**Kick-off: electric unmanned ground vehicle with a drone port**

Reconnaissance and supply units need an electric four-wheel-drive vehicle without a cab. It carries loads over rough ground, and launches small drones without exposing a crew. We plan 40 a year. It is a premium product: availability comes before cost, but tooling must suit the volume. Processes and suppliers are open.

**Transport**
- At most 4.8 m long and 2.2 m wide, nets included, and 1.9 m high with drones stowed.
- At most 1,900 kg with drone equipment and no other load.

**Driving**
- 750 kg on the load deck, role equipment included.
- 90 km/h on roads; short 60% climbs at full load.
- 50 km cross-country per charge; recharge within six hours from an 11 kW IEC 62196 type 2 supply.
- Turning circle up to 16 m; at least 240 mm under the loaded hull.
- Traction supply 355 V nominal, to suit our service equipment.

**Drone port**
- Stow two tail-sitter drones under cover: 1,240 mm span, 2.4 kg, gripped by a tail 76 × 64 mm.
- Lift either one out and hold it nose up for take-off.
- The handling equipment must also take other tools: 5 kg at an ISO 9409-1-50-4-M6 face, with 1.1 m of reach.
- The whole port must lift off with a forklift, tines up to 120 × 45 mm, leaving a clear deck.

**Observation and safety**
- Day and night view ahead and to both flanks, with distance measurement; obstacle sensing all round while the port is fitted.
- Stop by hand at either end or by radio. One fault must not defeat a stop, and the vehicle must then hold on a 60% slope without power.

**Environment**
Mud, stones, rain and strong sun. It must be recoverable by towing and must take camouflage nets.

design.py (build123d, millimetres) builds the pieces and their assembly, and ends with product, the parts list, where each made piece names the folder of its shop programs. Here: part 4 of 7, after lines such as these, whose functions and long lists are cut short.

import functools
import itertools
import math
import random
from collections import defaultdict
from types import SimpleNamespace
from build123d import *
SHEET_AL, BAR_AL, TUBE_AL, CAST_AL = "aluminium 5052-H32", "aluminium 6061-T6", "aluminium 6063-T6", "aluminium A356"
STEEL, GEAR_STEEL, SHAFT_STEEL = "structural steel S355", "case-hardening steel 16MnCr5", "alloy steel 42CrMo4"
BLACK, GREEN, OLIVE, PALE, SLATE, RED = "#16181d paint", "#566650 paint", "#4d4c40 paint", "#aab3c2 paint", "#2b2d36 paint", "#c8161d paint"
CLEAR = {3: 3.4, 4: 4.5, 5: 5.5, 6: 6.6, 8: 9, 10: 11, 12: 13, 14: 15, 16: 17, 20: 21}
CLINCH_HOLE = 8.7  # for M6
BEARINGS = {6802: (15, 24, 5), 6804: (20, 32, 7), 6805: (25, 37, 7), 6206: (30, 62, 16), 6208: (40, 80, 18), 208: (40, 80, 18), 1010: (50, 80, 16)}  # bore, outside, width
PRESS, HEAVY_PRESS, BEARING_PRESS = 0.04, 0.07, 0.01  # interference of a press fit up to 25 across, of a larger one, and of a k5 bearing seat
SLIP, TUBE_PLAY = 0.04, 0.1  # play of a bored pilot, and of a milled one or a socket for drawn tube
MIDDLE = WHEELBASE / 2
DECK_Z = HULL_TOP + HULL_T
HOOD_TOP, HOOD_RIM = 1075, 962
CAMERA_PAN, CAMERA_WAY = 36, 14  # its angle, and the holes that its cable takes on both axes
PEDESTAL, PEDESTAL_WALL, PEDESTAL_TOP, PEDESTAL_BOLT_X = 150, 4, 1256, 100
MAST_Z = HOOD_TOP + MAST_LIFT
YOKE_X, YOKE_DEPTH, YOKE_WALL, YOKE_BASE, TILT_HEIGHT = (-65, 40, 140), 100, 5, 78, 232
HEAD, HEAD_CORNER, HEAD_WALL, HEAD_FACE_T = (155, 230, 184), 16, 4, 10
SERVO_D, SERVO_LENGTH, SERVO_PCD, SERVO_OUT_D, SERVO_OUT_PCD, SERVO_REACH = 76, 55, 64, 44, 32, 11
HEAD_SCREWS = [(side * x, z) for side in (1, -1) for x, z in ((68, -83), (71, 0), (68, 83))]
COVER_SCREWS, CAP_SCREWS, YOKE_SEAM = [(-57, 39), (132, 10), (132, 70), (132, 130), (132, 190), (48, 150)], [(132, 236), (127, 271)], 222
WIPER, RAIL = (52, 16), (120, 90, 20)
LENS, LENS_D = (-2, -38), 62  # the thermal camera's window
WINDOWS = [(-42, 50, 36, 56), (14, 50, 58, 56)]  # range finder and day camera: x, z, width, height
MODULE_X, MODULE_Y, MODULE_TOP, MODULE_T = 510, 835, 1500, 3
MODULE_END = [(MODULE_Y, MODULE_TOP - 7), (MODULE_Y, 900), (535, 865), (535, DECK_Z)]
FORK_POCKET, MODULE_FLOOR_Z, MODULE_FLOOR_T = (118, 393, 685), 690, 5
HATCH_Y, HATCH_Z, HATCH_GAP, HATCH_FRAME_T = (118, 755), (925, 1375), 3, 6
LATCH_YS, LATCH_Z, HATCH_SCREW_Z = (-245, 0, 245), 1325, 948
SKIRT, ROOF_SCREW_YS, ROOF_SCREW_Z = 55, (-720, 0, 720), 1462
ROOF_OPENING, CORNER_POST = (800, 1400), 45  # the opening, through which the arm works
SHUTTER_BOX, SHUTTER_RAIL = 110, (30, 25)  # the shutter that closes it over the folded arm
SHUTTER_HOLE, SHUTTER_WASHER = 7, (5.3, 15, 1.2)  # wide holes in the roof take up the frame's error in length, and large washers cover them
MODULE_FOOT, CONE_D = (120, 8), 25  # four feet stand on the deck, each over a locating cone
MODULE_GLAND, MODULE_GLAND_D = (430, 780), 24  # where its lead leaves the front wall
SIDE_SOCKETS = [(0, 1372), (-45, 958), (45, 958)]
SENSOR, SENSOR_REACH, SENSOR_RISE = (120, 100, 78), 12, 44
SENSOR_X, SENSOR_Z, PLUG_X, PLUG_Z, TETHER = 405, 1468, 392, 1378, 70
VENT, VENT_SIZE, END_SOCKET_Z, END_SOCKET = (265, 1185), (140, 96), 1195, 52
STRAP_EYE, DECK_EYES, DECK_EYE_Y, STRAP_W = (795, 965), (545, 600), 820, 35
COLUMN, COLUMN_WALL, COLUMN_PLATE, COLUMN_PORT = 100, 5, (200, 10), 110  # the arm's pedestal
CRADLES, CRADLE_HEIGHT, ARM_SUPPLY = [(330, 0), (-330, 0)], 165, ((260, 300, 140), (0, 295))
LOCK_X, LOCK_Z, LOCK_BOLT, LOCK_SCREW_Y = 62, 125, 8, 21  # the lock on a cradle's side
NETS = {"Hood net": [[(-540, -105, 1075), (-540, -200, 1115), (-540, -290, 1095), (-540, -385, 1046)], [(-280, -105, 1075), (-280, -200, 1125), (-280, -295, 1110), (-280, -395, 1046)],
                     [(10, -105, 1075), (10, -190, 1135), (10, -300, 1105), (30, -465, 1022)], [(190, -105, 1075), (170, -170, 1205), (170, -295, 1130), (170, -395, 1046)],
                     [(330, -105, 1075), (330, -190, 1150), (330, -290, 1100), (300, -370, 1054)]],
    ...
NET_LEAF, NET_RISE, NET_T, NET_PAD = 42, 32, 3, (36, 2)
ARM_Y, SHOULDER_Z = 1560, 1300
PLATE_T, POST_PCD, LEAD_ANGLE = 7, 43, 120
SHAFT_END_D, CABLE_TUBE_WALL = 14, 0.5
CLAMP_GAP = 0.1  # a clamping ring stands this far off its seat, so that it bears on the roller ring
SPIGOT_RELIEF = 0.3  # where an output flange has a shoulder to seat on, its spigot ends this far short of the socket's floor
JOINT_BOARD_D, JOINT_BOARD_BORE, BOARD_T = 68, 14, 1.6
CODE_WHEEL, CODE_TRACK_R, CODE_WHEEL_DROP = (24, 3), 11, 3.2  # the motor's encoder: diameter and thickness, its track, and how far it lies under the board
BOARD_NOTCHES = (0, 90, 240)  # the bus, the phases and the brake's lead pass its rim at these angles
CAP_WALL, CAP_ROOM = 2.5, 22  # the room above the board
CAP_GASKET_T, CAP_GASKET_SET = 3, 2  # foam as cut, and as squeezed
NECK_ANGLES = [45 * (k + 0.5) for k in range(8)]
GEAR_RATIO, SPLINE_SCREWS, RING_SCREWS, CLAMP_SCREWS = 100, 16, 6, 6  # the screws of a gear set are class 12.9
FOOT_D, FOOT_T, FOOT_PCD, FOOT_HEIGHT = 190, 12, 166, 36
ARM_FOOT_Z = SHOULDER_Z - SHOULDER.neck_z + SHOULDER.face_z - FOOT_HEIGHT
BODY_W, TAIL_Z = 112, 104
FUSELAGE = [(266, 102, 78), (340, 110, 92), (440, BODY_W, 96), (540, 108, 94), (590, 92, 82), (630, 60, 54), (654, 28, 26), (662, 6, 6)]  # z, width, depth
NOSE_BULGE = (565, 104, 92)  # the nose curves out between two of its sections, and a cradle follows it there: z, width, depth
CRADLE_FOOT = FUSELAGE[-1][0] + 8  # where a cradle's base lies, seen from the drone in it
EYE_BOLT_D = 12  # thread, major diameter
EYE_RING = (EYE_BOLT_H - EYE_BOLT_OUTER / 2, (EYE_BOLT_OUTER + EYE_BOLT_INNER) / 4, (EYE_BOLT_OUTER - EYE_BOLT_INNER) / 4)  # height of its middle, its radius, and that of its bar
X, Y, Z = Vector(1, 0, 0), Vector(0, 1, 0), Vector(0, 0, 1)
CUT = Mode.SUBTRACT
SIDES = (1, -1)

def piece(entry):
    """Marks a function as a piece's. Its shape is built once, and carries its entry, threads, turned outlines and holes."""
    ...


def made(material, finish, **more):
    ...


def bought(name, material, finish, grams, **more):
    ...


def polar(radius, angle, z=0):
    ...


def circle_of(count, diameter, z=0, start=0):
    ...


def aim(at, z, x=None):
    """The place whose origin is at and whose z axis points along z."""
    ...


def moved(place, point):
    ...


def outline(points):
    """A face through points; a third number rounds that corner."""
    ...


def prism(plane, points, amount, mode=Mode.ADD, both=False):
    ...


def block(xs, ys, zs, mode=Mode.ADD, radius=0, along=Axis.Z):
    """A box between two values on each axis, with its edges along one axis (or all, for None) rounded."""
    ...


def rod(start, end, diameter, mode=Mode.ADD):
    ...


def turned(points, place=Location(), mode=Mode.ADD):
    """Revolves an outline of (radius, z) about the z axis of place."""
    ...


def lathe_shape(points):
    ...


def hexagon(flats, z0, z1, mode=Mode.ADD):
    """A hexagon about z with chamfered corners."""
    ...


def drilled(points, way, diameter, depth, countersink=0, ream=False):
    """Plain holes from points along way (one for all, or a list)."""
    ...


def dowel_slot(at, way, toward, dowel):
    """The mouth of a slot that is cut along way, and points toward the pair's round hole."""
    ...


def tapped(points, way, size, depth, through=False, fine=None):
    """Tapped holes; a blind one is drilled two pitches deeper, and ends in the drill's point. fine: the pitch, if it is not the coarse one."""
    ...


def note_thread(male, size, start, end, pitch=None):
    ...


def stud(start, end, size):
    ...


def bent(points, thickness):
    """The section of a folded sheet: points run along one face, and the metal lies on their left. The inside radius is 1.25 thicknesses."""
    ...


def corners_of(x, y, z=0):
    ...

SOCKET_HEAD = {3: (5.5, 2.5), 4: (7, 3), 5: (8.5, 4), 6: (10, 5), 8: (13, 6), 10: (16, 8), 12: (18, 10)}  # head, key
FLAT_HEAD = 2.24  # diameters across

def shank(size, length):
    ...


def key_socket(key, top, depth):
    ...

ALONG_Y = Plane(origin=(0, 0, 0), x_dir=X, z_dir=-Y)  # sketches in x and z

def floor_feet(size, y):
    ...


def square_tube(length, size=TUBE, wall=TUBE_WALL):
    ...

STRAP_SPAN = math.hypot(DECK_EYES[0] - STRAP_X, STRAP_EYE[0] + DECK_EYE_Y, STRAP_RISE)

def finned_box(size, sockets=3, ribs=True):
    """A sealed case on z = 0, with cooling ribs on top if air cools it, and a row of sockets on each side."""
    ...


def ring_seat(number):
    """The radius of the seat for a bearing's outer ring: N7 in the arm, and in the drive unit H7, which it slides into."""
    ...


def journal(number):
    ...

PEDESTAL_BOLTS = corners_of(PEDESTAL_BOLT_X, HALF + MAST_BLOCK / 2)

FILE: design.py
def draped(rows):
    """A leafy net through rows of points. Its folds are drawn as flat facets."""
    def fill(lines):
        steps = [max(1, round(max((line[k + 1] - line[k]).length for line in lines) / NET_LEAF)) for k in range(len(lines[0]) - 1)]
        return [[line[k] + (line[k + 1] - line[k]) * (i / n) for k, n in enumerate(steps) for i in range(n)] + line[-1:] for line in lines]

    grid = fill([list(line) for line in zip(*fill([[Vector(p) for p in row] for row in rows]))])
    last_i, last_j, chance, skins = len(grid) - 1, len(grid[0]) - 1, random.Random(1), {}
    for i, j in itertools.product(range(last_i + 1), range(last_j + 1)):
        u, v = grid[min(i + 1, last_i)][j] - grid[max(i - 1, 0)][j], grid[i][min(j + 1, last_j)] - grid[i][max(j - 1, 0)]
        normal = u.cross(v).normalized()
        if not skins:
            outward = math.copysign(1, normal.Z)
        under = grid[i][j] + Z * NET_PAD[1] + normal * outward * chance.uniform(6, NET_RISE) + (u * chance.uniform(-1, 1) + v * chance.uniform(-1, 1)) * 0.12
        if i < 2:  # the hem lies flat
            under, normal = Vector(grid[i][j].X, grid[i][j].Y, HOOD_TOP + NET_PAD[1]), Z * outward
        skins[i, j] = (under, under + normal * outward * NET_T)
    cells = {(i, j) for i in range(last_i) for j in range(last_j) if not (i % 2 and j % 2 and chance.random() < 0.45)}
    facets = []
    for i, j in sorted(cells):
        ring = [(i, j), (i + 1, j), (i + 1, j + 1), (i, j + 1)]
        for k, neighbour in enumerate(((i, j - 1), (i + 1, j), (i, j + 1), (i - 1, j))):
            if neighbour not in cells:
                (a, b), (c, d) = skins[ring[k]], skins[ring[(k + 1) % 4]]
                facets += [(a, c, d), (a, d, b)]
        a, b, c, d = (skins[ring[(k + i + j) % 4]] for k in range(4))
        facets += [corners for skin in (0, 1) for corners in ((a[skin], b[skin], c[skin]), (a[skin], c[skin], d[skin]))]
    return Solid(Shell([Face(Wire.make_polygon(corners)) for corners in facets])).fix()


@piece(lambda name: dict(bought=f"leaf-cut camouflage net, {name.lower()}", material="polyester fabric", finish="#7d7050 fabric" if name in ("Hood net", "Fender net") else "#5b7048 fabric"))
def make_net(name):
    with BuildPart() as net:
        add(draped(NETS[name]), clean=False)
    return net.part


@piece(dict(bought="self-adhesive hook-and-loop pad 36 x 2, its loop half to sew on", material="polyamide fabric", finish="#4a5240 fabric"))
def make_net_pad():
    with BuildPart() as pad:  # under the hem of a net
        turned([(0, 0), (NET_PAD[0] / 2, 0), (NET_PAD[0] / 2, NET_PAD[1]), (0, NET_PAD[1])])
    return pad.part


# ================================================================ Camera: z = 0 is the underside of its yoke, and the head's origin lies on the tilt axis

PEDESTAL_PLATE, PEDESTAL_FOOT = 6, (244, 162)
PEDESTAL_TUBE = PEDESTAL_TOP - MAST_Z - 2 * PEDESTAL_PLATE
YOKE_GAP, YOKE_TOP, COVER_SHEET = SERVO_REACH - YOKE_WALL, TILT_HEIGHT + 50, 3
YOKE_FRONT = COVER_SHEET - YOKE_DEPTH / 2
HEAD_X = YOKE_X[1] - YOKE_GAP - HEAD[0] / 2
HEAD_FRONT, HEAD_BACK = HEAD_FACE_T - HEAD[1] / 2, HEAD[1] / 2 - COVER_SHEET
PAN_SERVO, TILT_SERVO = aim((0, 0, YOKE_WALL), Z, X), aim((YOKE_X[1] + YOKE_WALL, 0, TILT_HEIGHT), X, Y)
AERIAL = Vector(85, 0, YOKE_TOP)


@piece(made(SHEET_AL, PALE))
def make_pedestal_foot():
    with BuildPart() as foot:
        with BuildSketch():
            RectangleRounded(*PEDESTAL_FOOT, 12)
            RectangleRounded(PEDESTAL - 24, PEDESTAL - 24, 12, mode=CUT)
            with Locations(*PEDESTAL_BOLTS):
                Circle(CLEAR[10] / 2, mode=CUT)
        extrude(amount=PEDESTAL_PLATE)
    return foot.part


@piece(made(TUBE_AL, PALE))
def make_pedestal_tube():
    with BuildPart() as tube:
        square_tube(PEDESTAL_TUBE, PEDESTAL, PEDESTAL_WALL)
    return tube.part


@piece(made(SHEET_AL, PALE))
def make_pedestal_top():
    with BuildPart() as top:
        with BuildSketch():
            RectangleRounded(PEDESTAL, PEDESTAL, 8)
            Circle(CAMERA_WAY / 2, mode=CUT)
            with PolarLocations(SERVO_OUT_PCD / 2, 4, 45 + CAMERA_PAN):
                Circle(CLEAR[5] / 2, mode=CUT)
        extrude(amount=PEDESTAL_PLATE)
    return top.part


SERVO = "hollow servo actuator 24 V with worm gear, absolute encoder, driver and slip ring with a coaxial way, 12 N m, 60 degrees a second"


@piece(bought(SERVO, "aluminium", "black anodised aluminium", 720))
def make_servo_case():
    with BuildPart() as case:
        turned([(SERVO_OUT_D / 2 + 0.05, 0), (SERVO_D / 2, 0, 0.5), (SERVO_D / 2, SERVO_LENGTH, 3), (7, SERVO_LENGTH), (7, 20), (SERVO_OUT_D / 2 + 0.05, 20)])
        tapped(circle_of(4, SERVO_PCD, 0, 45), Z, 4, 9)
    return case.part


@piece(bought(SERVO, "steel", "bright steel", 240))
def make_servo_output():
    with BuildPart() as output:
        turned([(7, -SERVO_REACH), (SERVO_OUT_D / 2, -SERVO_REACH, 0.5), (SERVO_OUT_D / 2, 19.95), (7, 19.95)])
        tapped(circle_of(4, SERVO_OUT_PCD, -SERVO_REACH, 45), Z, 5, 12)
    return output.part


def yoke_outline(inset=0):
    left, inner, right = YOKE_X
    return [(left + inset, inset, 14 - inset), (right - inset, inset, 14 - inset), (right - inset, YOKE_TOP - inset, 22 - inset), (inner + inset, YOKE_TOP - inset, 12 - inset),
            (inner + inset, YOKE_BASE - inset, 3 + inset), (left + inset, YOKE_BASE - inset, 22 - inset)]


def room_with_bosses(corners, bosses):
    room = (outline(corners) - [Pos(*p) * Face(Wire.make_circle(5)) for p in bosses]).face()
    return Face(room.outer_wire().offset_2d(-2).offset_2d(2))  # rounds the corners beside the bosses


def yoke_casting(stock=0):
    """A box that is open toward -y, with screw bosses that run down its walls."""
    mouth, depth = ALONG_Y.offset(stock - YOKE_FRONT), YOKE_DEPTH / 2 - YOKE_FRONT + stock
    body = Solid.extrude(mouth * outline(yoke_outline()), Y * depth)
    body = body.fillet(YOKE_WALL, body.faces().sort_by(Axis.Y)[-1].edges())
    return body - Solid.extrude(mouth * room_with_bosses(yoke_outline(YOKE_WALL), COVER_SCREWS + CAP_SCREWS), Y * (depth - YOKE_WALL))


@piece(made(CAST_AL, PALE))
def make_yoke():
    with BuildPart() as yoke:
        add(yoke_casting())
        for place in (PAN_SERVO, TILT_SERVO):
            inward = moved(place, Z) - place.position
            drilled([moved(place, Z * -YOKE_WALL)], inward, SERVO_OUT_D + 2, YOKE_WALL)
            drilled([moved(place, p) for p in circle_of(4, SERVO_PCD, -YOKE_WALL, 45)], inward, CLEAR[4], YOKE_WALL, countersink=FLAT_HEAD * 4)
        tapped([(x, YOKE_FRONT, z) for x, z in COVER_SCREWS + CAP_SCREWS], Y, 4, 11)
        tapped([AERIAL], -Z, 5, YOKE_WALL, through=True)
    return yoke.part


@piece(made(SHEET_AL, PALE))
def make_yoke_cover():
    _, inner, right = YOKE_X
    corners = yoke_outline()
    with BuildPart() as cover:
        prism(Plane.XY, [*corners[:2], (right, YOKE_SEAM - 0.5, 2), (inner, YOKE_SEAM - 0.5, 2), *corners[4:]], COVER_SHEET)
        drilled([(*p, 0) for p in COVER_SCREWS], Z, CLEAR[4], COVER_SHEET)
    return cover.part


@piece(made("PA12", "#c3cad6 plastic"))
def make_yoke_cap():
    _, inner, right = YOKE_X
    with BuildPart() as cap:
        prism(Plane.XY, [(inner, YOKE_SEAM + 0.5, 2), (right, YOKE_SEAM + 0.5, 2), *yoke_outline()[2:4]], 16)
        prism(Plane.YZ, [(YOKE_SEAM, 0), (YOKE_SEAM, 16, 9), (YOKE_TOP, 16, 14), (YOKE_TOP, 0)], right, Mode.INTERSECT)
        block((inner + 5, right - 28), (YOKE_SEAM + 6, YOKE_TOP - 8), (0, 10), CUT, radius=5)
        with Locations(*[(*p, 16) for p in CAP_SCREWS]):
            CounterBoreHole(CLEAR[4] / 2, 4.2, 16 - COVER_SHEET)
    return cap.part


@piece(bought("blade aerial 2.4 GHz on a swivel foot, with its coaxial lead through a stud M5", "plastic", "black plastic", 90))
def make_aerial():
    with BuildPart() as aerial:
        turned([(0, 0), (20, 0), (20, 8, 2), (11, 12), (11, 48), (0, 48)])
        stud((0, 0, 0), (0, 0, -YOKE_WALL), 5)
        prism(ALONG_Y, [(-14, 42, 4), (56, 58, 8), (66, 104, 6), (44, 104, 6), (22, 66, 10), (-14, 56, 4)], 6, both=True)
    return aerial.part


def head_outline(inset=0):
    return [(p.X, p.Y, HEAD_CORNER - inset) for p in (Vector(a * (HEAD[0] / 2 - inset), b * (HEAD[2] / 2 - inset)) for a, b in ((1, 1), (-1, 1), (-1, -1), (1, -1)))]


def head_section():
    return Face(outline(head_outline()).outer_wire(), [room_with_bosses(head_outline(HEAD_WALL), HEAD_SCREWS).outer_wire()])


HEAD_HUB = aim((HEAD[0] / 2, 0, 0), X, Y)
RAIL_SCREWS = [Vector(side * (RAIL[0] / 2 - 8), -55, HEAD[2] / 2) for side in SIDES]
HEAD_PLUG_D = 44


@piece(made(TUBE_AL, PALE))
def make_camera_head():
    with BuildPart() as head:
        with BuildSketch(ALONG_Y.offset(-HEAD_FRONT)):
            add(head_section())
        extrude(amount=HEAD_FRONT - HEAD_BACK)
        drilled([moved(HEAD_HUB, p) for p in circle_of(4, SERVO_OUT_PCD, 0, 45)], -X, CLEAR[5], HEAD_WALL)
        drilled([HEAD_HUB.position], -X, CAMERA_WAY, 14)
        drilled([-HEAD_HUB.position], X, HEAD_PLUG_D, 14)  # lets a driver reach the hub's screws
        tapped([(x, HEAD_FRONT, z) for x, z in HEAD_SCREWS], Y, 4, 12)
        tapped([(x, HEAD_BACK, z) for x, z in HEAD_SCREWS], -Y, 4, 12)
        tapped(RAIL_SCREWS, -Z, 4, HEAD_WALL, through=True)
    return head.part


@piece(made(SHEET_AL, PALE))
def make_camera_back():
    with BuildPart() as back:
        prism(Plane.XY, head_outline(), COVER_SHEET)
        drilled([(*p, 0) for p in HEAD_SCREWS], Z, CLEAR[4], COVER_SHEET)
    return back.part


@piece(bought("sealing plug for a 44 hole", "rubber EPDM", "grey rubber", 9))
def make_head_plug():
    with BuildPart() as plug:
        turned([(0, 2), (HEAD_PLUG_D / 2 + 3, 2, 1), (HEAD_PLUG_D / 2 + 3, 0), (HEAD_PLUG_D / 2 + 0.5, 0), (HEAD_PLUG_D / 2 + 0.5, -HEAD_WALL, 0.8), (HEAD_PLUG_D / 2 - 2.5, -HEAD_WALL), (HEAD_PLUG_D / 2 - 2.5, -1), (0, -1)])
    return plug.part


PANE_T, PANE_LAP, PANE_GAP = 3, 4, 0.3
CORE_SCREWS = [[Vector(x, z + side * (h / 2 + 4)) for side in SIDES] for x, z, _, h in WINDOWS] + [[Vector(LENS[0] + side * (LENS_D / 2 + 6), LENS[1]) for side in SIDES]]


@piece(made(BAR_AL, PALE))
def make_camera_face():
    """Its back lies on z = 0."""
    with BuildPart() as face:
        prism(Plane.XY, head_outline(), HEAD_FACE_T)
        chamfer(face.edges().group_by(Axis.Z)[-1], 1)
        for inset, depth, corner in ((0, PANE_T, 6), (PANE_LAP, HEAD_FACE_T, 4)):
            with BuildSketch(Plane.XY.offset(HEAD_FACE_T)):
                for x, z, w, h in WINDOWS:
                    with Locations((x, z)):
                        RectangleRounded(w - 2 * inset, h - 2 * inset, corner)
                with Locations(LENS):
                    Circle(LENS_D / 2 - inset)
            extrude(amount=-depth, mode=CUT)
        with Locations(*[(*p, HEAD_FACE_T) for p in HEAD_SCREWS]):
            Hole(4, 3)
        drilled([(*p, HEAD_FACE_T - 3) for p in HEAD_SCREWS], -Z, CLEAR[4], HEAD_FACE_T - 3)
        tapped([p for pair in CORE_SCREWS for p in pair], Z, 3, 5)
        tapped([(*WIPER, 0)], Z, 10, HEAD_FACE_T, through=True)
    return face.part


def pane(k):
    with BuildPart() as glass:
        with BuildSketch():
            RectangleRounded(WINDOWS[k][2] - 2 * PANE_GAP, WINDOWS[k][3] - 2 * PANE_GAP, 6)
        extrude(amount=PANE_T)
    return glass.part


@piece(bought("coated filter glass 35.4 x 55.4 x 3", "glass", "#b5765f plastic", 15))
def make_range_finder_window():
    return pane(0)


@piece(bought("coated window glass 57.4 x 55.4 x 3", "glass", "#12141a plastic", 24))
def make_day_window():
    return pane(1)


@piece(bought("germanium window 61.4 x 3", "germanium", "#3d2c36 plastic", 47))
def make_thermal_window():
    with BuildPart() as window:
        turned([(0, 0), (LENS_D / 2 - PANE_GAP, 0), (LENS_D / 2 - PANE_GAP, PANE_T, 0.3), (0, PANE_T)])
    return window.part


def camera_core(k, length):
    """A block behind a window, with a flange that lies on the face's back."""
    x, z, w, h = WINDOWS[k]
    with BuildPart() as core:
        block((x - w / 2 + 3, x + w / 2 - 3), (z - h / 2 + 3, z + h / 2 - 3), (-length, 0), radius=4)
        block((x - 8, x + 8), (z - h / 2 - 8, z + h / 2 + 8), (-2, 0), radius=3)
        rod((x, z, 0), (x, z, 5), w - 2 * PANE_LAP - 4)
        drilled(CORE_SCREWS[k], -Z, CLEAR[3], 2)
    return core.part


@piece(bought("laser range finder module, 1550 nm, 24 V 3 W", "aluminium", "black anodised aluminium", 190))
def make_range_finder():
    return camera_core(0, 80)


@piece(bought("zoom block camera, 30 x, 24 V 5 W", "aluminium", "black anodised aluminium", 380))
def make_day_camera():
    return camera_core(1, 100)


@piece(bought("uncooled thermal camera 640 x 512 with lens, 24 V 4 W", "aluminium", "black anodised aluminium", 420))
def make_thermal_camera():
    x, z = LENS
    with BuildPart() as core:
        turned([(0, 5), (LENS_D / 2 - PANE_LAP - 2, 5, 1), (LENS_D / 2 - PANE_LAP - 2, 0), (LENS_D / 2 - 1, 0), (LENS_D / 2 - 1, -60), (22, -66), (22, -100, 2), (0, -100)], Pos(x, z))
        block((x - LENS_D / 2 - 11, x + LENS_D / 2 + 11), (z - 8, z + 8), (-2, 0), radius=3)
        drilled(CORE_SCREWS[2], -Z, CLEAR[3], 2)
    return core.part


@piece(bought("window wiper drive 24 V 5 W, threaded bush M10", "steel", "black paint", 80))
def make_wiper_drive():
    with BuildPart() as drive:
        turned([(0, -42), (9.5, -42, 1), (9.5, 0), (5, 0), (5, HEAD_FACE_T), (2.5, HEAD_FACE_T), (2.5, HEAD_FACE_T + 9, 0.4), (0, HEAD_FACE_T + 9)])
        note_thread(True, 10, (0, 0, 0), (0, 0, HEAD_FACE_T))
    return drive.part


@piece(bought("wiper arm with blade, 130 long", "plastic", "black plastic", 9))
def make_wiper_arm():
    with BuildPart() as arm:
        block((-4, 4), (-66, 64), (HEAD_FACE_T + 4, HEAD_FACE_T + 8), radius=2)
        block((-1, 1), (10, 62), (HEAD_FACE_T + 0.2, HEAD_FACE_T + 4))
        turned([(0, HEAD_FACE_T + 2), (7, HEAD_FACE_T + 2), (7, HEAD_FACE_T + 12, 1.5), (0, HEAD_FACE_T + 12)])
        drilled([(0, 0, HEAD_FACE_T + 2)], Z, 5, 7)
    return arm.part


@piece(made(SHEET_AL, PALE))
def make_head_rail():
    w, length, h = RAIL
    with BuildPart() as rail:
        prism(ALONG_Y, bent([(-w / 2, 0), (18 - w / 2, 0), (26 - w / 2, h - 2), (w / 2 - 26, h - 2), (w / 2 - 18, 0), (w / 2, 0)], 2), length / 2, both=True)
        drilled([(p.X, 0, 0) for p in RAIL_SCREWS], Z, CLEAR[4], 2)
    return rail.part


# ================================================================ Module, about the middle of the hull

MODULE_IN = MODULE_X - MODULE_T
END_Y = MODULE_Y - MODULE_T  # the outer face of an end wall, behind the corner posts
MODULE_FLOOR_Y, MODULE_FLOOR_TOP = MODULE_END[2][0] - MODULE_T, MODULE_FLOOR_Z + MODULE_FLOOR_T
HATCH = (HATCH_Y[1] - HATCH_Y[0], HATCH_Z[1] - HATCH_Z[0])
HATCH_MIDDLE = Vector(sum(HATCH_Y) / 2, sum(HATCH_Z) / 2)
LATCHES = [Vector(y, LATCH_Z - HATCH_MIDDLE.Y) for y in LATCH_YS]
HATCH_SCREWS = [Vector(y, HATCH_SCREW_Z - HATCH_MIDDLE.Y) for y in (LATCH_YS[0], LATCH_YS[-1])]
END_SOCKETS = [(0, END_SOCKET_Z)]
SOCKET_HOLE = 16.3
MOUNT_SCREWS = [Vector(side * 28, 0) for side in SIDES]
VENT_SCREWS = corners_of(VENT_SIZE[0] / 2 - 9, VENT_SIZE[1] / 2 - 9)
COLUMN_Y = ARM_Y - MIDDLE
CRADLE_BOLTS = [Vector(0, side * 72) for side in SIDES]
olive_sheet = made(SHEET_AL, OLIVE)


@piece(olive_sheet)
def make_module_side():
    (_, top), (_, brow), (waist, hip), _ = MODULE_END
    lower = [(MODULE_Y - 8, brow + 2), (MODULE_Y - 8, brow - 1), (waist, hip, 3), (waist, DECK_Z), (FORK_POCKET[1], DECK_Z), (FORK_POCKET[1], FORK_POCKET[2], 4), (FORK_POCKET[0], FORK_POCKET[2], 4), (FORK_POCKET[0], DECK_Z)]
    post = MODULE_X - CORNER_POST
    with BuildPart() as side:
        prism(Plane.XY.offset(brow + 2), bent([(post, -MODULE_Y), (MODULE_X, -MODULE_Y), (MODULE_X, MODULE_Y), (post, MODULE_Y)], MODULE_T), top - brow - 2)
        prism(Plane.YZ.offset(MODULE_IN), lower + [(-p[0], *p[1:]) for p in lower[::-1]], MODULE_T)
        with BuildSketch(Plane.YZ.offset(MODULE_IN)):
            with Locations(*[(s * HATCH_MIDDLE.X, HATCH_MIDDLE.Y) for s in SIDES]):
                RectangleRounded(*HATCH, 4)
        extrude(amount=MODULE_T, mode=CUT)
        drilled([(MODULE_X, y, ROOF_SCREW_Z) for y in ROOF_SCREW_YS], -X, CLINCH_HOLE, MODULE_T)
        drilled([(MODULE_X, *p) for p in SIDE_SOCKETS], -X, SOCKET_HOLE, MODULE_T)
        drilled([(MODULE_X, s * STRAP_EYE[0], STRAP_EYE[1]) for s in SIDES], -X, CLEAR[EYE_BOLT_D], MODULE_T)
    return side.part


@piece(olive_sheet)
def make_module_end():
    (_, top), (_, brow), (waist, hip), _ = MODULE_END
    slope = Vector(END_Y - waist, hip - brow).normalized()
    relief = [Vector(-END_Y, brow) + slope * 10 + Z.cross(slope) * depth for depth in (-8, 8)]
    with BuildPart() as end:
        prism(Plane.YZ, bent([(-END_Y, top), (-END_Y, brow), (-waist, hip), (-waist, DECK_Z)], MODULE_T), MODULE_IN, both=True)
        for side in SIDES:  # clears the bend of the corner post
            prism(Plane.YZ.offset(side * MODULE_IN), [(-MODULE_Y - 5, top), (-MODULE_Y - 5, brow - 10), *[(p.X, p.Y) for p in relief], (relief[1].X, top)], -side * 4, CUT)
        drilled([(x, -END_Y, z) for x, z in END_SOCKETS + [(side * PLUG_X, PLUG_Z) for side in SIDES]], Y, SOCKET_HOLE, MODULE_T)
        drilled([(side * SENSOR_X + p.X, -END_Y, SENSOR_Z) for side in SIDES for p in MOUNT_SCREWS], Y, CLINCH_HOLE, MODULE_T)
        drilled([(MODULE_GLAND[0], -waist, MODULE_GLAND[1])], Y, MODULE_GLAND_D, MODULE_T)
        drilled([(VENT[0] + p.X, -END_Y, VENT[1] + p.Y) for p in VENT_SCREWS], Y, CLEAR[4], MODULE_T)
        with BuildSketch(ALONG_Y.offset(END_Y)):
            with Locations(VENT):
                RectangleRounded(VENT_SIZE[0] - 36, VENT_SIZE[1] - 20, 10)
        extrude(amount=-MODULE_T, mode=CUT)
    return end.part


def supply_feet():
    size, at = ARM_SUPPLY
    return [p + Vector(*at) for p in floor_feet(size, 0)]


@piece(olive_sheet)
def make_module_floor():
    with BuildPart() as floor:
        with BuildSketch():
            Rectangle(2 * MODULE_IN, 2 * MODULE_FLOOR_Y)
            with Locations(*supply_feet(), *[Vector(*at) + p for at in CRADLES for p in CRADLE_BOLTS]):
                Circle(CLEAR[6] / 2, mode=CUT)
            with Locations(*corners_of(MODULE_IN - 30, MODULE_FLOOR_Y - 30)):  # rain drains here
                Circle(6, mode=CUT)
        extrude(amount=MODULE_FLOOR_T)
    return floor.part


@piece(olive_sheet)
def make_fork_guide():
    with BuildPart() as guide:
        with BuildSketch():
            Rectangle(2 * MODULE_IN, MODULE_FLOOR_Z - DECK_Z)
        extrude(amount=MODULE_T / 2, both=True)
    return guide.part


@piece(olive_sheet)
def make_module_foot():
    with BuildPart() as foot:  # fills the corner between a fork guide, an end wall and a side
        with BuildSketch():
            Rectangle(MODULE_FOOT[0], MODULE_END[2][0] - FORK_POCKET[1] - 2 * MODULE_T)
            Circle(CONE_D / 2 + 0.5, mode=CUT)
        extrude(amount=MODULE_FOOT[1])
    return foot.part


SHUTTER = "roller shutter for an opening 800 x 1400, with aluminium slats, seals, guides and a tubular motor 24 V 40 W with brake"
SHUTTER_SCREWS = [Vector(side * (ROOF_OPENING[0] / 2 + 21), y) for side in SIDES for y in (-700, -240, 240, 740)]
SHUTTER_BAR, SHUTTER_GROOVE = 30, (12, -17, -7)  # the groove's depth, floor and roof


@piece(bought(SHUTTER, "aluminium", "black anodised aluminium", 9500))
def make_shutter_frame():
    (x, y), (wide, high), (depth, low, top) = (size / 2 for size in ROOF_OPENING), SHUTTER_RAIL, SHUTTER_GROOVE
    with BuildPart() as frame:  # hangs under the roof; its curtain stays rolled up in the box
        block((-x - wide, x + wide), (-y - wide, y), (-high, 0))
        block((-x - wide, x + wide), (y, y + SHUTTER_BOX), (-SHUTTER_BOX, 0), radius=8, along=Axis.X)
        block((-x - wide, x + wide), (y, y + 10), (-high, 0))
        block((-x, x), (-y, y), (-high, 0), CUT)
        block((-x - depth, x + depth), (-y, y), (low, top), CUT)
        tapped(SHUTTER_SCREWS, -Z, 5, 11)
    return frame.part


@piece(bought(SHUTTER, "aluminium", "black anodised aluminium", 500))
def make_shutter_bar():
    (x, y), (depth, low, top) = (size / 2 for size in ROOF_OPENING), SHUTTER_GROOVE
    with BuildPart() as bar:  # the curtain's leading edge
        block((0.2 - x - depth, x + depth - 0.2), (y - SHUTTER_BAR, y), (low + 0.2, top - 0.2), radius=2, along=Axis.X)
    return bar.part


@piece(bought("large washer ISO 7093 {} x {} x {}".format(*SHUTTER_WASHER), "steel", "zinc steel", 1.5))
def make_shutter_washer():
    bore, outside, t = SHUTTER_WASHER
    with BuildPart() as washer:
        with BuildSketch():
            Circle(outside / 2)
            Circle(bore / 2, mode=CUT)
        extrude(amount=t)
    return washer.part

@piece(olive_sheet)
def make_roof():
    low, wide, long = MODULE_TOP - SKIRT, MODULE_X + MODULE_T, MODULE_Y
    with BuildPart() as roof:
        prism(ALONG_Y, bent([(wide, low), (wide, MODULE_TOP), (-wide, MODULE_TOP), (-wide, low)], MODULE_T), long - 20, both=True)
        prism(Plane.YZ, bent([(long, low), (long, MODULE_TOP), (-long, MODULE_TOP), (-long, low)], MODULE_T), MODULE_X - CORNER_POST - 2, both=True)
        block((7 - wide, wide - 7), (7 - long, long - 7), (MODULE_TOP - MODULE_T, MODULE_TOP))
        with BuildSketch(Plane.XY.offset(MODULE_TOP)):
            RectangleRounded(*ROOF_OPENING, 60)
        extrude(amount=-MODULE_T, mode=CUT)
        drilled([p + Z * MODULE_TOP for p in SHUTTER_SCREWS], -Z, SHUTTER_HOLE, MODULE_T)
        for side in SIDES:
            drilled([(side * wide, y, ROOF_SCREW_Z) for y in ROOF_SCREW_YS], -side * X, CLEAR[6], MODULE_T)
            drilled([(s * SENSOR_X + p.X, side * long, SENSOR_Z) for s in SIDES for p in MOUNT_SCREWS], -side * Y, CLEAR[6], MODULE_T)
    return roof.part


@piece(olive_sheet)
def make_hatch_frame():
    w, h = HATCH
    with BuildPart() as frame:
        with BuildSketch():
            RectangleRounded(w + 36, h + 36, 8)
            with Locations((0, -14)):
                RectangleRounded(w - 40, h - 104, 20, mode=CUT)
        extrude(amount=-HATCH_FRAME_T)
        tapped(LATCHES + HATCH_SCREWS, -Z, 6, HATCH_FRAME_T, through=True)
    return frame.part


@piece(olive_sheet)
def make_hatch():
    with BuildPart() as hatch:
        with BuildSketch():
            RectangleRounded(HATCH[0] - 2 * HATCH_GAP, HATCH[1] - 2 * HATCH_GAP, 3)
            with Locations(*LATCHES, *HATCH_SCREWS):
                Circle(CLEAR[6] / 2, mode=CUT)
        extrude(amount=MODULE_T)
    return hatch.part


@piece(bought("latch knob 40 with stud M6 x 12", "plastic and steel", "black plastic", 22))
def make_latch_knob():
    with BuildPart() as knob:
        turned([(0, 0), (22, 0), (22, 3, 1), (13, 6), (13, 12), (0, 12)])
        prism(Plane.YZ, [(-20, 6), (20, 6), (20, 22, 7), (-20, 22, 7)], 5, both=True)
        stud((0, 0, 0), (0, 0, -12), 6)
    return knob.part


def panel_socket():
    turned([(0, 0), (11, 0), (11, 4, 0.5), (0, 4)])
    rod((0, 0, 0), (0, 0, -16), 16)
    note_thread(True, 16, (0, 0, 0), (0, 0, -16), 1.5)


PLUG_SOCKET = "sealed panel socket for an M12 plug, body M16 x 1.5, with a cap on a tether"


@piece(bought(PLUG_SOCKET, "brass", "nickel", 22))
def make_panel_socket():
    with BuildPart() as socket:
        panel_socket()
        drilled([(0, 0, 4)], -Z, 12, 9)
        turned([(9, 0.5), (11, 0.5), (11, 2.5), (9, 2.5)], mode=CUT)  # the tether's eye lies in this groove
    return socket.part


@piece(bought(PLUG_SOCKET, "brass and plastic", "#1a1b1f paint", 20))
def make_socket_cap():
    with BuildPart() as cap:  # hangs against the wall while the plug is in
        turned([(9, 0.5), (13, 0.5), (13, 2.5), (9, 2.5)])
        block((-2.5, 2.5), (-TETHER, -12), (0.5, 2.5))
        turned([(0, 0.5), (13, 0.5, 1), (13, 15, 2), (5, 15), (5, 17, 1), (0, 17)], Pos(0, -TETHER, 0))
    return cap.part


@piece(bought("sealed service socket in a square housing 52 with a screwed cover, body M16 x 1.5", "aluminium", "#1a1b1f paint", 90))
def make_service_socket():
    half = END_SOCKET / 2
    with BuildPart() as socket:
        panel_socket()
        block((-half, half), (-half, half), (0, 8), radius=5)
        turned([(0, 8), (17, 8), (17, 22, 2), (0, 22)])
        for p in corners_of(half - 6, half - 6, 8):  # the cover's screws
            turned([(0, 0), (3.5, 0), (3.5, 2.5, 1), (0, 2.5)], Pos(p))
    return socket.part


@piece(bought("sealed panel socket with screwed cap, body M16 x 1.5", "brass", "#1a1b1f paint", 45))
def make_capped_socket():
    with BuildPart() as socket:
        panel_socket()
        turned([(0, 4), (13, 4, 1), (13, 18, 2), (5, 18), (5, 20, 1), (0, 20)])
    return socket.part


@piece(bought("panel nut M16 x 1.5", "brass", "nickel", 5))
def make_socket_nut():
    with BuildPart() as nut:
        hexagon(20, 0, 4)
        Hole(8)
        note_thread(False, 16, (0, 0, 0), (0, 0, 4), 1.5)
    return nut.part


@piece(bought("angled cable plug M12, overmoulded, push-pull", "plastic and brass", "#1b2030 plastic", 30))
def make_angled_plug():
    with BuildPart() as plug:
        turned([(0, -4.5), (6, -4.5, 0.4), (6, 4), (12, 4, 1), (12, 16, 1), (10, 16), (10, 38, 4), (0, 38)])
        turned([(0, 0), (9, 0), (9, 30), (5, 52), (0, 52)], aim((0, 0, 27), -X))
    return plug.part


MOUNT_TOP = Vector(0, SENSOR_RISE, SENSOR_REACH + 26)  # the middle of a sensor's underside, seen from its mount's foot


@piece(bought("ball mount with clamp knob, two holes at 56", "aluminium", "black paint", 330))
def make_ball_mount():
    with BuildPart() as mount:
        block((-38, 38), (-16, 16), (0, 6), radius=10)
        rod((0, 0, 6), (0, 0, MOUNT_TOP.Z), 16)
        with Locations((0, 0, MOUNT_TOP.Z)):
            Sphere(20)
        rod((0, 0, MOUNT_TOP.Z), MOUNT_TOP, 18)
        block((-42, 42), (SENSOR_RISE - 5, SENSOR_RISE), (MOUNT_TOP.Z - 14, MOUNT_TOP.Z + 14), radius=8, along=Axis.Y)
        rod((0, 0, MOUNT_TOP.Z), (0, -46, MOUNT_TOP.Z), 10)
        block((-14, 14), (-72, -40), (MOUNT_TOP.Z - 5, MOUNT_TOP.Z + 5), radius=10)  # its knob
        drilled(MOUNT_SCREWS, Z, CLEAR[6], 6)
        drilled([MOUNT_TOP + X * side * 32 for side in SIDES], -Y, CLEAR[5], 5)
    return mount.part


@piece(bought("imaging radar sensor 77 GHz, 24 V 12 W, Ethernet, with a lever that locks its tilt", "aluminium and plastic", "#1e1e24 plastic", 1100))
def make_corner_sensor():
    w, d, h = SENSOR
    with BuildPart() as sensor:
        block((-w / 2, w / 2), (0, h), (-d / 2, d / 2), radius=5, along=None)
        block((7 - w / 2, w / 2 - 7), (7, h - 7), (d / 2 - 1, d / 2), CUT, radius=4)
        rod((-w / 2, 14, 20), (-w / 2 - 18, 14, 20), 16)  # the gland of its lead
        rod((w / 2, 16, 24), (w / 2 + 14, 16, 24), 18)  # the lever
        rod((w / 2 + 8, 16, 24), (w / 2 + 12, 44, -48), 9)
        tapped([(side * 32, 0, 0) for side in SIDES], Y, 5, 10)
    return sensor.part


@piece(bought("louvre 140 x 96 with filter mat", "plastic", "#16181f plastic", 70))
def make_louvre():
    w, h = VENT_SIZE
    with BuildPart() as louvre:
        block((-w / 2, w / 2), (-h / 2, h / 2), (0, 4), radius=6)
        for y in (-28, -9, 10, 29):
            block((20 - w / 2, w / 2 - 20), (y - 8, y + 4), (0, 4), CUT)
            prism(Plane.YZ, [(y + 8, 4), (y + 4, 4), (y - 7, 12), (y - 5, 14)], w / 2 - 18, both=True)
        drilled(VENT_SCREWS, Z, CLEAR[4], 4)
    return louvre.part


@piece(bought("fan unit 24 V 6 W in a frame 140 x 96", "plastic", "black plastic", 240))
def make_fan_unit():
    w, h = VENT_SIZE
    with BuildPart() as fan:
        block((-w / 2, w / 2), (-h / 2, h / 2), (-30, 0), radius=6)
        turned([(18, 0), (42, 0), (42, -30), (18, -30)], mode=CUT)
        with Locations((0, 0, -15)):
            with PolarLocations(30, 7):
                Box(28, 18, 1.5, rotation=(40, 0, 0))
        tapped(VENT_SCREWS, -Z, 4, 12)
    return fan.part


COLUMN_LENGTH, GUSSET = ARM_FOOT_Z - COLUMN_PLATE[1] - MODULE_FLOOR_TOP, (90, 220, 6)


@piece(made(TUBE_AL, OLIVE))
def make_arm_column():
    with BuildPart() as column:
        square_tube(COLUMN_LENGTH, COLUMN, COLUMN_WALL)
        drilled([(COLUMN_PORT - COLUMN_LENGTH / 2, COLUMN / 2, 0)], -Y, 12, COLUMN_WALL)  # for the grommet of the arm's cable
    return column.part


@piece(olive_sheet)
def make_column_gusset():
    w, h, t = GUSSET
    with BuildPart() as gusset:
        prism(Plane.XY, [(0, 0), (w, 0), (w, 15, 4), (15, h, 4), (0, h)], t / 2, both=True)
    return gusset.part


@piece(olive_sheet)
def make_column_plate():
    size, t = COLUMN_PLATE
    with BuildPart() as plate:
        with BuildSketch():
            RectangleRounded(size, size, 20)
            Circle(20, mode=CUT)
        extrude(amount=t)
        tapped(circle_of(4, FOOT_PCD, t, 45), -Z, 8, t, through=True)
        drilled(circle_of(2, FOOT_PCD, t), -Z, 8, t, ream=True)
    return plate.part


@piece(bought("arm power and safety unit 48 V 1.5 kW, with brake chopper, two-channel stop relay, fieldbus master, Ethernet switch and switched 24 V outputs", "aluminium", "#8a8e94 paint", 9000))
def make_arm_supply():
    with BuildPart() as supply:
        finned_box(ARM_SUPPLY[0])
        tapped(floor_feet(ARM_SUPPLY[0], 0), Z, 6, 14)
    return supply.part


@piece(made("PA12", "#23252c plastic"))
def make_drone_cradle():
    nose = sorted([*FUSELAGE[3:6], NOSE_BULGE], reverse=True)
    rounds = [(6, *FUSELAGE[5][1:]), *((CRADLE_FOOT - z, w, d) for z, w, d in nose), (CRADLE_HEIGHT, BODY_W + 8, BODY_W - 6)]  # height, width, depth
    cone = lambda grow: Solid.make_loft([Wire([Edge.make_ellipse(w / 2 + grow, d / 2 + grow, Plane(origin=Z * z, x_dir=Y))]) for z, w, d in rounds], ruled=True)
    with BuildPart() as cradle:  # the arm stands a drone in it nose down, its wing along the module
        block((-40, 40), (-81, 81), (0, 6), radius=20)
        add(cone(4.5))
        block((40, LOCK_X), (-28, 28), (LOCK_Z - 16, LOCK_Z + 16), radius=4, along=Axis.X)  # seat of the lock
        add(cone(1), mode=CUT)
        drilled([(LOCK_X, 0, LOCK_Z)], -X, LOCK_BOLT + 0.5, 25)
        drilled([(LOCK_X, side * LOCK_SCREW_Y, LOCK_Z) for side in SIDES], -X, 5, 10)
        drilled([(0, 0, 12)], X, 8, 45)  # drains it
        drilled(CRADLE_BOLTS, Z, CLEAR[6], 6)
    return cradle.part


@piece(bought("solenoid lock 24 V, locked without current, with a sprung bolt 8 and two charging contacts of 5 A", "steel and plastic", "zinc steel", 190))
def make_drone_lock():
    with BuildPart() as lock:  # its bolt enters the drone's belly; drawn shot, in one piece
        block((-27, 27), (-15, 15), (0, 4), radius=4)
        turned([(0, -21), (LOCK_BOLT / 2, -21, 1.5), (LOCK_BOLT / 2, 0), (14, 0), (14, 50, 1), (0, 50)])
        drilled([(side * LOCK_SCREW_Y, 0, 0) for side in SIDES], Z, CLEAR[4], 4)
    return lock.part


STRAP = "ratchet strap 35 mm, 10 kN, with a snap hook at each end"
LOOP = (10, 2.5)  # the hook round an eye's bar
LOOP_X = EYE_RING[1] + LOOP[0] - LOOP[1] - EYE_RING[2]
RATCHET_X = round(STRAP_SPAN / 3)


@piece(dict(bought=STRAP, material="polyester fabric", finish="#68705c fabric"))
def make_strap_webbing():
    """It runs along x from the middle of a deck eye to that of an eye on the module."""
    start, end, w = LOOP_X + LOOP[0] - 1, STRAP_SPAN - LOOP_X - LOOP[0] + 1, STRAP_W / 2
    with BuildPart() as webbing:
        prism(ALONG_Y, [(start, -1.5), (start + 60, -w), (end - 60, -w), (end, -1.5), (end, 1.5), (end - 60, w), (start + 60, w), (start, 1.5)], 1, both=True)
        with Locations(Pos(LOOP_X, 0, 0) * Rot(0, 0, 180), Pos(STRAP_SPAN - LOOP_X, 0, 0) * Rot(90, 0, 0)):
            Torus(*LOOP)
    return webbing.part


@piece(bought(STRAP, "steel", "#2a2d36 paint", 620))
def make_strap_ratchet():
    w = STRAP_W / 2
    with BuildPart() as ratchet:
        for side in SIDES:
            prism(Plane.XY.offset(side * (w + 1)), [(-85, -9, 7), (-20, -17, 14), (85, -8, 6), (85, 17, 6), (-20, 17, 14), (-85, 9, 7)], side * 5)
        for x, y, d in ((-74, 5, 8), (-74, -5, 8), (-20, 9, 16), (-20, -9, 16), (72, 10, 12)):  # bolts, spool and grip
            rod((x, y, -w - 2), (x, y, w + 2), d)
        block((15, 50), (12, 15), (-w - 1, w + 1))
    return ratchet.part


# ================================================================ Arm joints, in three sizes


def gear_set(j, k):
    return bought(f"strain wave reducer, high-torque cup component set {j.gear}, {GEAR_RATIO} to 1, {j.torque[0]} N m, hub bored {j.hub_bore}", "alloy steel", "bright steel", j.gear_grams[k])


def torque_motor(j, k):
    material, finish = [("laminated silicon steel", "steel"), ("copper, potted", "copper"), ("steel ring with neodymium magnets", "nickel")][k]
    return bought(f"frameless torque motor {j.stator_d} x {j.stack}, bore {j.rotor_bore}, {j.motor_nm} N m, 48 V", material, finish, j.motor_grams[k])


def roller_ring(j):
    return dict(bought=f"crossed roller ring RB {j.race_bore}{j.race_w} UU, sealed, outside {j.race_outside}, {j.race_kn} kN", material="bearing steel", finish="ground steel")


def neck_holes(place, outside, bore, size, spigot):
    """Countersunk holes round a neck whose mouth lies at z = 0 of place, and which runs toward -z."""
    points = [moved(place, polar(outside / 2, a, -spigot / 2)) for a in NECK_ANGLES]
    ways = [moved(place, polar(-1, a)) - place.position for a in NECK_ANGLES]
    drilled(points, ways, CLEAR[size], (outside - bore) / 2 + 1, countersink=FLAT_HEAD * size)


def spigot_holes(diameter, z, size, depth):
    tapped([polar(diameter / 2, a, z) for a in NECK_ANGLES], [polar(-1, a) for a in NECK_ANGLES], size, depth, through=True)


def neck_mouth(j):
    return aim((j.neck_x, 0, j.neck_z), X, Z)


def housing_bore(j):
    """The bore of a joint housing, from the output end to the cap."""
    bearing, ledge = ring_seat(j.bearing), j.stator_d / 2 - 1.5
    return [(j.race_seat / 2 + 0.5, 0), (j.race_seat / 2, 0.5), (j.race_seat / 2, j.race_w), (j.spline_d / 2 + SLIP / 2, j.race_w), (j.spline_d / 2 + SLIP / 2, j.seat_z),
            (j.pitch_d / 2 + 0.5, j.seat_z), (j.pitch_d / 2 + 0.5, j.seat_z + 1), (bearing - 1.5, j.seat_z + 1), (bearing - 1.5, j.bearing_z), (bearing, j.bearing_z),
            (bearing, j.web_z - 0.4), (bearing + 0.4, j.web_z), (ledge, j.web_z), (ledge, j.stator_z), (j.stator_d / 2 + 0.025, j.stator_z), (j.stator_d / 2 + 0.025, j.plate_z - 0.5),
            (j.stator_d / 2 + 0.525, j.plate_z), (j.room_d / 2, j.plate_z), (j.room_d / 2, j.length - 0.5), (j.room_d / 2 + 0.5, j.length)]


def neck_bore(bore, spigot):
    """The socket of a neck, from its mouth at z = 0 down to the shoulder that the spigot stops on."""
    return [(bore / 2 + 0.6, 0), (bore / 2, -0.6), (bore / 2, -spigot), (bore / 2 - 4, -spigot)]


def barrel_with_neck(diameter, z0, z1, neck_d, neck_z, neck_x, dome=0):
    """The outer body of a cast housing: a barrel about z with a neck along x, blended."""
    barrel = lathe_shape([(0, z0), (diameter / 2, z0), (diameter / 2, z1, dome), (0, z1)]).rotate(Axis.Z, 180)
    body = barrel.fuse(Solid.make_cylinder(neck_d / 2, neck_x, Plane(origin=(0, 0, neck_z), x_dir=Y, z_dir=X)))
    return body.fillet(2.5, [e for e in body.edges() if e.geom_type == GeomType.BSPLINE])


@piece(made(CAST_AL, SLATE))
def make_joint_housing(j):
    with BuildPart() as housing:
        add(barrel_with_neck(j.d, 0, j.length, j.neck_d, j.neck_z, j.neck_x))
        turned([(0, 0), *housing_bore(j), (0, j.length)], mode=CUT)
        turned([(0, 0), *neck_bore(j.neck_bore, j.spigot)[:-1], (0, -j.spigot)], neck_mouth(j), CUT)
        drilled([(j.neck_x - j.spigot, 0, j.brake_z + 4)], -X, 10, 9)  # the cable's way from the neck to the board
        neck_holes(neck_mouth(j), j.neck_d, j.neck_bore, j.neck_screw, j.spigot)
        tapped(circle_of(RING_SCREWS, j.ring_pcd, 0, 30), Z, j.screw, 2 * j.screw + 1)
        tapped(circle_of(SPLINE_SCREWS, j.spline_pcd, j.seat_z), Z, j.gear_screw, 2 * j.gear_screw + 0.5)
        tapped(circle_of(3, j.plate_pcd, j.plate_z, 60), -Z, 3, 6)
    return housing.part


@piece(made(BAR_AL, "black anodised aluminium"))
def make_bearing_ring(j):
    land, seat, width = j.seal
    with BuildPart() as ring:  # clamps the roller bearing's outer ring; flange sealant fills its gap to the housing
        turned([(land / 2 + 2, 0), (j.race_outside / 2 - 0.5, 0), (j.race_outside / 2 - 0.5, -CLAMP_GAP), (j.d / 2, -CLAMP_GAP), (j.d / 2, -j.ring_t, 0.5), (seat / 2, -j.ring_t, 0.5), (seat / 2, width - j.ring_t), (land / 2 + 2, width - j.ring_t)])
        drilled(circle_of(RING_SCREWS, j.ring_pcd, -j.ring_t, 30), Z, CLEAR[j.screw], j.ring_t, countersink=FLAT_HEAD * j.screw)
    return ring.part


@piece(made("aluminium 7075-T6", "aluminium"))
def make_output_flange(j):
    seat, land, hollow = j.race_bore / 2 + BEARING_PRESS, j.seal[0] / 2, j.spigot_d / 2 - 2 * j.neck_screw
    shouldered = land > j.spigot_d / 2
    end = j.face_z - j.spigot + SPIGOT_RELIEF * shouldered
    ledge, boss, way = j.race_w - CLAMP_GAP, j.clamp_bore / 2 - 0.1, j.tube_d / 2 + 0.05
    (boss_screw, boss_length), (clamp_screw, clamp_length) = j.boss_screw, j.clamp_screw
    step = [(j.spigot_d / 2 - SLIP / 2, j.face_z), (land, j.face_z, 0.5)] if shouldered else [(land - SLIP / 2, j.face_z), (land, j.face_z + 0.5)]
    with BuildPart() as flange:
        turned([(hollow, end, 3), (j.spigot_d / 2 - SLIP / 2, end, 0.6), *step, (land, 0), (seat, 0), (seat, ledge, 0.4), (boss, ledge), (boss, j.cup_z, 0.3),
                (j.boss_bore / 2 - SLIP / 2, j.cup_z), (j.boss_bore / 2 - SLIP / 2, j.cup_z + 2.5, 0.3), (way, j.cup_z + 2.5), (way, 0), (hollow, 0)])
        tapped(circle_of(j.boss_holes, j.boss_pcd, j.cup_z), -Z, boss_screw, boss_length - j.boss_t + 2)
        tapped(circle_of(CLAMP_SCREWS, j.clamp_pcd, ledge, 30), -Z, clamp_screw, clamp_length - j.clamp_t + 1)
        spigot_holes(j.spigot_d, j.face_z - j.spigot / 2, j.neck_screw, 2 * j.neck_screw + 0.5)
    return flange.part


@piece(made("aluminium 7075-T6", "aluminium"))
def make_rotor_shaft(j):
    start, seat, end = j.seat_z - j.spline_w, journal(j.bearing), j.board_z - 2
    hub, rotor, back, tail = (j.hub_bore + PRESS) / 2, (j.rotor_bore - SLIP) / 2, journal(6802), (SHAFT_END_D + PRESS) / 2
    with BuildPart() as shaft:  # knurled under the wave generator and the brake's hub
        turned([(j.shaft_bore / 2, start), (hub, start, 0.4), (hub, j.seat_z + j.hub_height), (seat, j.seat_z + j.hub_height, 0.3), (seat, j.web_z), (seat + 1.2, j.web_z),
                (seat + 1.2, j.stator_z - 3), (rotor + 1.5, j.stator_z - 3), (rotor + 1.5, j.stator_z), (rotor, j.stator_z), (rotor, j.stator_z + j.stack, 0.5),
                (back + 1.2, j.stator_z + j.stack), (back + 1.2, j.plate_z), (back, j.plate_z), (back, j.brake_z + 0.5), (tail, j.brake_z + 0.5), (tail, end, 0.5), (j.shaft_bore / 2, end)])
    return shaft.part


@piece(made(BAR_AL, "aluminium"))
def make_motor_plate(j):
    seat, (_, outside, width) = ring_seat(6802), BEARINGS[6802]
    with BuildPart() as plate:
        turned([(seat, j.plate_z, 0.4), ((j.room_d - TUBE_PLAY) / 2, j.plate_z, 0.5), ((j.room_d - TUBE_PLAY) / 2, j.brake_z, 0.3), (outside / 2 - 1.5, j.brake_z),
                (outside / 2 - 1.5, j.plate_z + width), (seat, j.plate_z + width)])
        drilled(circle_of(3, j.plate_pcd, j.brake_z, 60), -Z, CLEAR[3], PLATE_T)
        tapped(circle_of(3, j.brake.pcd, j.brake_z, 90), -Z, 3, PLATE_T, through=True)
        drilled([polar(j.lead_r, LEAD_ANGLE, j.brake_z)], -Z, 6, PLATE_T)  # for the phase leads
    return plate.part


@piece(made("stainless steel 304", "stainless steel"))
def make_cable_tube(j):
    with BuildPart() as tube:
        with BuildSketch():
            Circle(j.tube_d / 2)
            Circle(j.tube_d / 2 - CABLE_TUBE_WALL, mode=CUT)
        extrude(amount=j.board_z + BOARD_T + 5)
    return tube.part


@piece(made("PA12", "#23252c plastic"))
def make_joint_cap(j):
    rim, outside, board = j.length + CAP_GASKET_SET, j.d / 2, j.board_z + BOARD_T
    lip, crown = j.room_d / 2 - 0.3, min(16, j.top_z - rim - 3)
    with BuildPart() as cap:
        add(lathe_shape([(0, j.top_z), (outside, j.top_z, crown), (outside, rim), (lip, rim), (lip, j.length - 2), (lip - 1.5, j.length - 2), (lip - 1.5, rim + 1), (outside - CAP_WALL, rim + 2),
                         (outside - CAP_WALL, j.top_z - CAP_WALL, crown - CAP_WALL), (0, j.top_z - CAP_WALL)]))
        with BuildSketch(Plane.XY.offset(board)):  # posts that press the board on its standoffs
            with PolarLocations(POST_PCD / 2, 3, 90):
                Circle(3.5)
        extrude(amount=CAP_ROOM + 1)
        with BuildSketch(Plane.XY.offset(board + 12)):
            with PolarLocations(POST_PCD / 2, 3, 90):
                Circle(4.6)
        extrude(amount=CAP_ROOM - 11)
        with Locations(*circle_of(3, POST_PCD, j.top_z, 90)):
            CounterBoreHole(CLEAR[3] / 2, 3.1, j.top_z - board - 14)
    return cap.part


@piece(made("foam", "black rubber"))
def make_cap_gasket(j):
    with BuildPart() as gasket:  # closed-cell EPDM, stuck on the housing's rim
        with BuildSketch():
            Circle(j.d / 2)
            Circle(j.room_d / 2, mode=CUT)
        extrude(amount=CAP_GASKET_T)
    return gasket.part


@piece(bought("sealing cap screw M3 x 20, with an O-ring under its head, hexagon socket 2.5", "stainless steel 304", "stainless steel", 1.4))
def make_sealing_screw():
    head, key = SOCKET_HEAD[3]
    with BuildPart() as screw:  # the O-ring lies in a groove of the head, and is left out
        turned([*shank(3, 20), (1.5, 0), (head / 2, 0), (head / 2, 3, 0.3), (0, 3)])
        key_socket(key, 3, 1.6)
        note_thread(True, 3, (0, 0, 0), (0, 0, -20))
    return screw.part


@piece(made("FR4", "green"))
def make_joint_board():
    with BuildPart() as board:
        with BuildSketch():
            Circle(JOINT_BOARD_D / 2)
            Circle(JOINT_BOARD_BORE / 2, mode=CUT)  # it lifts off over the output's encoder ring
            with Locations(*[polar(JOINT_BOARD_D / 2, angle) for angle in BOARD_NOTCHES]):
                Circle(4, mode=CUT)
            with PolarLocations(POST_PCD / 2, 3, 90):
                Circle(1.6, mode=CUT)
        extrude(amount=BOARD_T)
    return board.part


@piece(lambda j: gear_set(j, 0))
def make_circular_spline(j):
    with BuildPart() as spline:  # its fine teeth are drawn as a smooth face
        turned([(0.501 * j.pitch_d, j.seat_z - j.spline_w), (j.spline_d / 2, j.seat_z - j.spline_w, 0.6), (j.spline_d / 2, j.seat_z, 0.6), (0.501 * j.pitch_d, j.seat_z)])
        drilled(circle_of(SPLINE_SCREWS, j.spline_pcd, j.seat_z), -Z, j.gear_screw + 0.5, j.spline_w)
    return spline.part


@piece(lambda j: gear_set(j, 1))
def make_flexspline(j):
    r, wall, low, teeth = 0.4965 * j.pitch_d, 0.012 * j.pitch_d, j.cup_z, j.seat_z - j.spline_w
    with BuildPart() as cup:
        turned([(j.boss_bore / 2, low), (j.boss_d / 2, low), (j.boss_d / 2, low + wall), (r - wall / 2, low + wall, 3 * wall), (r - wall / 2, teeth - wall), (r, teeth), (r, j.seat_z),
                (r - 1.5 * wall, j.seat_z), (r - 1.5 * wall, low + 2 * wall, 2.4 * wall), (j.boss_d / 2, low + 2 * wall), (j.boss_d / 2, low + j.boss_t), (j.boss_bore / 2, low + j.boss_t)])
        drilled(circle_of(j.boss_holes, j.boss_pcd, low), Z, CLEAR[j.boss_screw[0]], j.boss_t)
    return cup.part


@piece(lambda j: gear_set(j, 2))
def make_wave_generator(j):
    low, top, race = j.seat_z - j.spline_w, j.seat_z - 0.3, 0.41 * j.pitch_d
    with BuildPart() as plug:
        turned([(j.hub_bore / 2, low), (race - 1.2, low), (race - 1.2, low + 1), (race + 1.2, low + 1), (race + 1.2, low), (0.475 * j.pitch_d, low, 0.3), (0.475 * j.pitch_d, top),
                (j.hub_d / 2, top), (j.hub_d / 2, j.seat_z + j.hub_height), (j.hub_bore / 2, j.seat_z + j.hub_height)])
    return plug.part


@piece(lambda j, ring: roller_ring(j))
def make_roller_ring(j, ring):
    a, b = j.race_bore / 2, j.race_outside / 2
    inner, outer, half = a + 0.33 * (b - a), b - 0.33 * (b - a), j.race_w / 2
    with BuildPart() as race:
        if ring == "inner":
            turned([(a, 0, 0.4), (inner, 0), (inner, j.race_w), (a, j.race_w, 0.4)])
        else:  # with the rollers and their spacers
            turned([(inner + 0.05, half - 2), (outer, 1), (outer, 0), (b, 0, 0.4), (b, j.race_w, 0.4), (outer, j.race_w), (outer, j.race_w - 1), (inner + 0.05, half + 2)])
    return race.part


@piece(made(STEEL, "blackened steel"))
def make_clamp_ring(j):
    with BuildPart() as ring:  # clamps the roller bearing's inner ring
        with BuildSketch():
            Circle(j.race_bore / 2 + 0.15 * (j.race_outside - j.race_bore))
            Circle(j.clamp_bore / 2, mode=CUT)
        extrude(amount=j.clamp_t)
        drilled(circle_of(CLAMP_SCREWS, j.clamp_pcd, j.clamp_t, 30), -Z, CLEAR[j.clamp_screw[0]], j.clamp_t)
    return ring.part


@piece(lambda j: torque_motor(j, 0))
def make_stator(j):
    with BuildPart() as stack:
        with BuildSketch(Plane.XY.offset(j.stator_z)):
            Circle(j.stator_d / 2)
            Circle(j.gap_d / 2, mode=CUT)
            with PolarLocations(j.gap_d / 2, 18):
                Rectangle(2.4, 1.2, mode=CUT)
        extrude(amount=j.stack)
    return stack.part


@piece(lambda j: torque_motor(j, 1))
def make_windings(j):
    a, b = j.gap_d / 2 + 1.3, j.stator_d / 2 - 2.6
    with BuildPart() as windings:
        for z, out in ((j.stator_z, -j.windings), (j.stator_z + j.stack, j.windings)):
            turned([(a, z), (b, z), (b, z + out, 1.2), (a, z + out, 1.2)])
    return windings.part


@piece(lambda j: torque_motor(j, 2))
def make_rotor(j):
    with BuildPart() as rotor:
        with BuildSketch(Plane.XY.offset(j.stator_z)):
            Circle(j.gap_d / 2 - 0.6)
            Circle(j.rotor_bore / 2, mode=CUT)
            with PolarLocations(j.gap_d / 2 - 0.6, 20):
                Rectangle(4, 0.5, mode=CUT)
        extrude(amount=j.stack)
    return rotor.part


def joint_brake(b, share):
    return bought(f"spring-applied brake {b.nm} N m, 24 V, {b.d} x {b.t}, hub bored {SHAFT_END_D}", "steel", "zinc steel" if share > 0.5 else "grey steel", round(share * b.grams))


@piece(lambda b: joint_brake(b, 0.88))
def make_brake_magnet(b):
    r, gap = b.d / 2, b.pcd / 2 - 3
    with BuildPart() as magnet:  # the board pulses it at half duty from 48 V
        turned([(11, 0), (r, 0), (r, 1.5), (gap + 0.4, 1.5), (gap + 0.4, 4), (r, 4), (r, b.t, 0.5), (11, b.t), (11, 3.6), (gap, 3.6), (gap, 1.4), (11, 1.4)])
        drilled(circle_of(3, b.pcd, 0, 90), Z, CLEAR[3], b.t)
        if b.pcd != POST_PCD:
            tapped(circle_of(3, POST_PCD, b.t, 90), -Z, 3, 7)
    return magnet.part


@piece(lambda b: joint_brake(b, 0.12))
def make_brake_rotor(b):
    r = b.pcd / 2 - 3.3
    with BuildPart() as disc:
        turned([(SHAFT_END_D / 2, 0.5), (10.5, 0.5), (10.5, 1.5), (r, 1.5), (r, 3.5), (10.5, 3.5), (10.5, 12), (SHAFT_END_D / 2, 12)])
    return disc.part


@piece(lambda bore, outside: dict(bought=f"magnetic encoder ring {bore} x {outside} x 3, one pole pair", material="steel with magnetised rim", finish="#3a3028 plastic"))
def make_encoder_ring(bore, outside):
    with BuildPart() as ring:
        turned([(bore / 2 + 0.05, 0), (outside / 2, 0, 0.3), (outside / 2, 3, 0.3), (bore / 2 + 0.05, 3)])
    return ring.part


@piece(dict(bought="reflective encoder code wheel {} x {} x {}, 576 lines".format(SHAFT_END_D, *CODE_WHEEL), material="aluminium", finish="aluminium"))
def make_code_wheel():
    bore, (outside, t) = SHAFT_END_D / 2 + 0.05, CODE_WHEEL
    with BuildPart() as wheel:  # it has no field to disturb the output's encoder, which lies just across the board
        turned([(bore, 0), (outside / 2, 0, 0.3), (outside / 2, t), (bore, t)])
    return wheel.part


@piece(lambda b: dict(bought="hexagon standoff M3 x {}, male thread {} long".format(*b.standoff), material="brass", finish="brass"))
def make_standoff(b):
    height, thread = b.standoff
    with BuildPart() as standoff:
        hexagon(5.5, 0, height)
        stud((0, 0, 0), (0, 0, -thread), 3)
        tapped([(0, 0, height)], -Z, 3, 5.5)
    return standoff.part


# ================================================================ Arm links


FOOT_DOWELS = circle_of(2, FOOT_PCD, -FOOT_HEIGHT)
FOOT_SLOT = dowel_slot(FOOT_DOWELS[1], Z, X, 8)
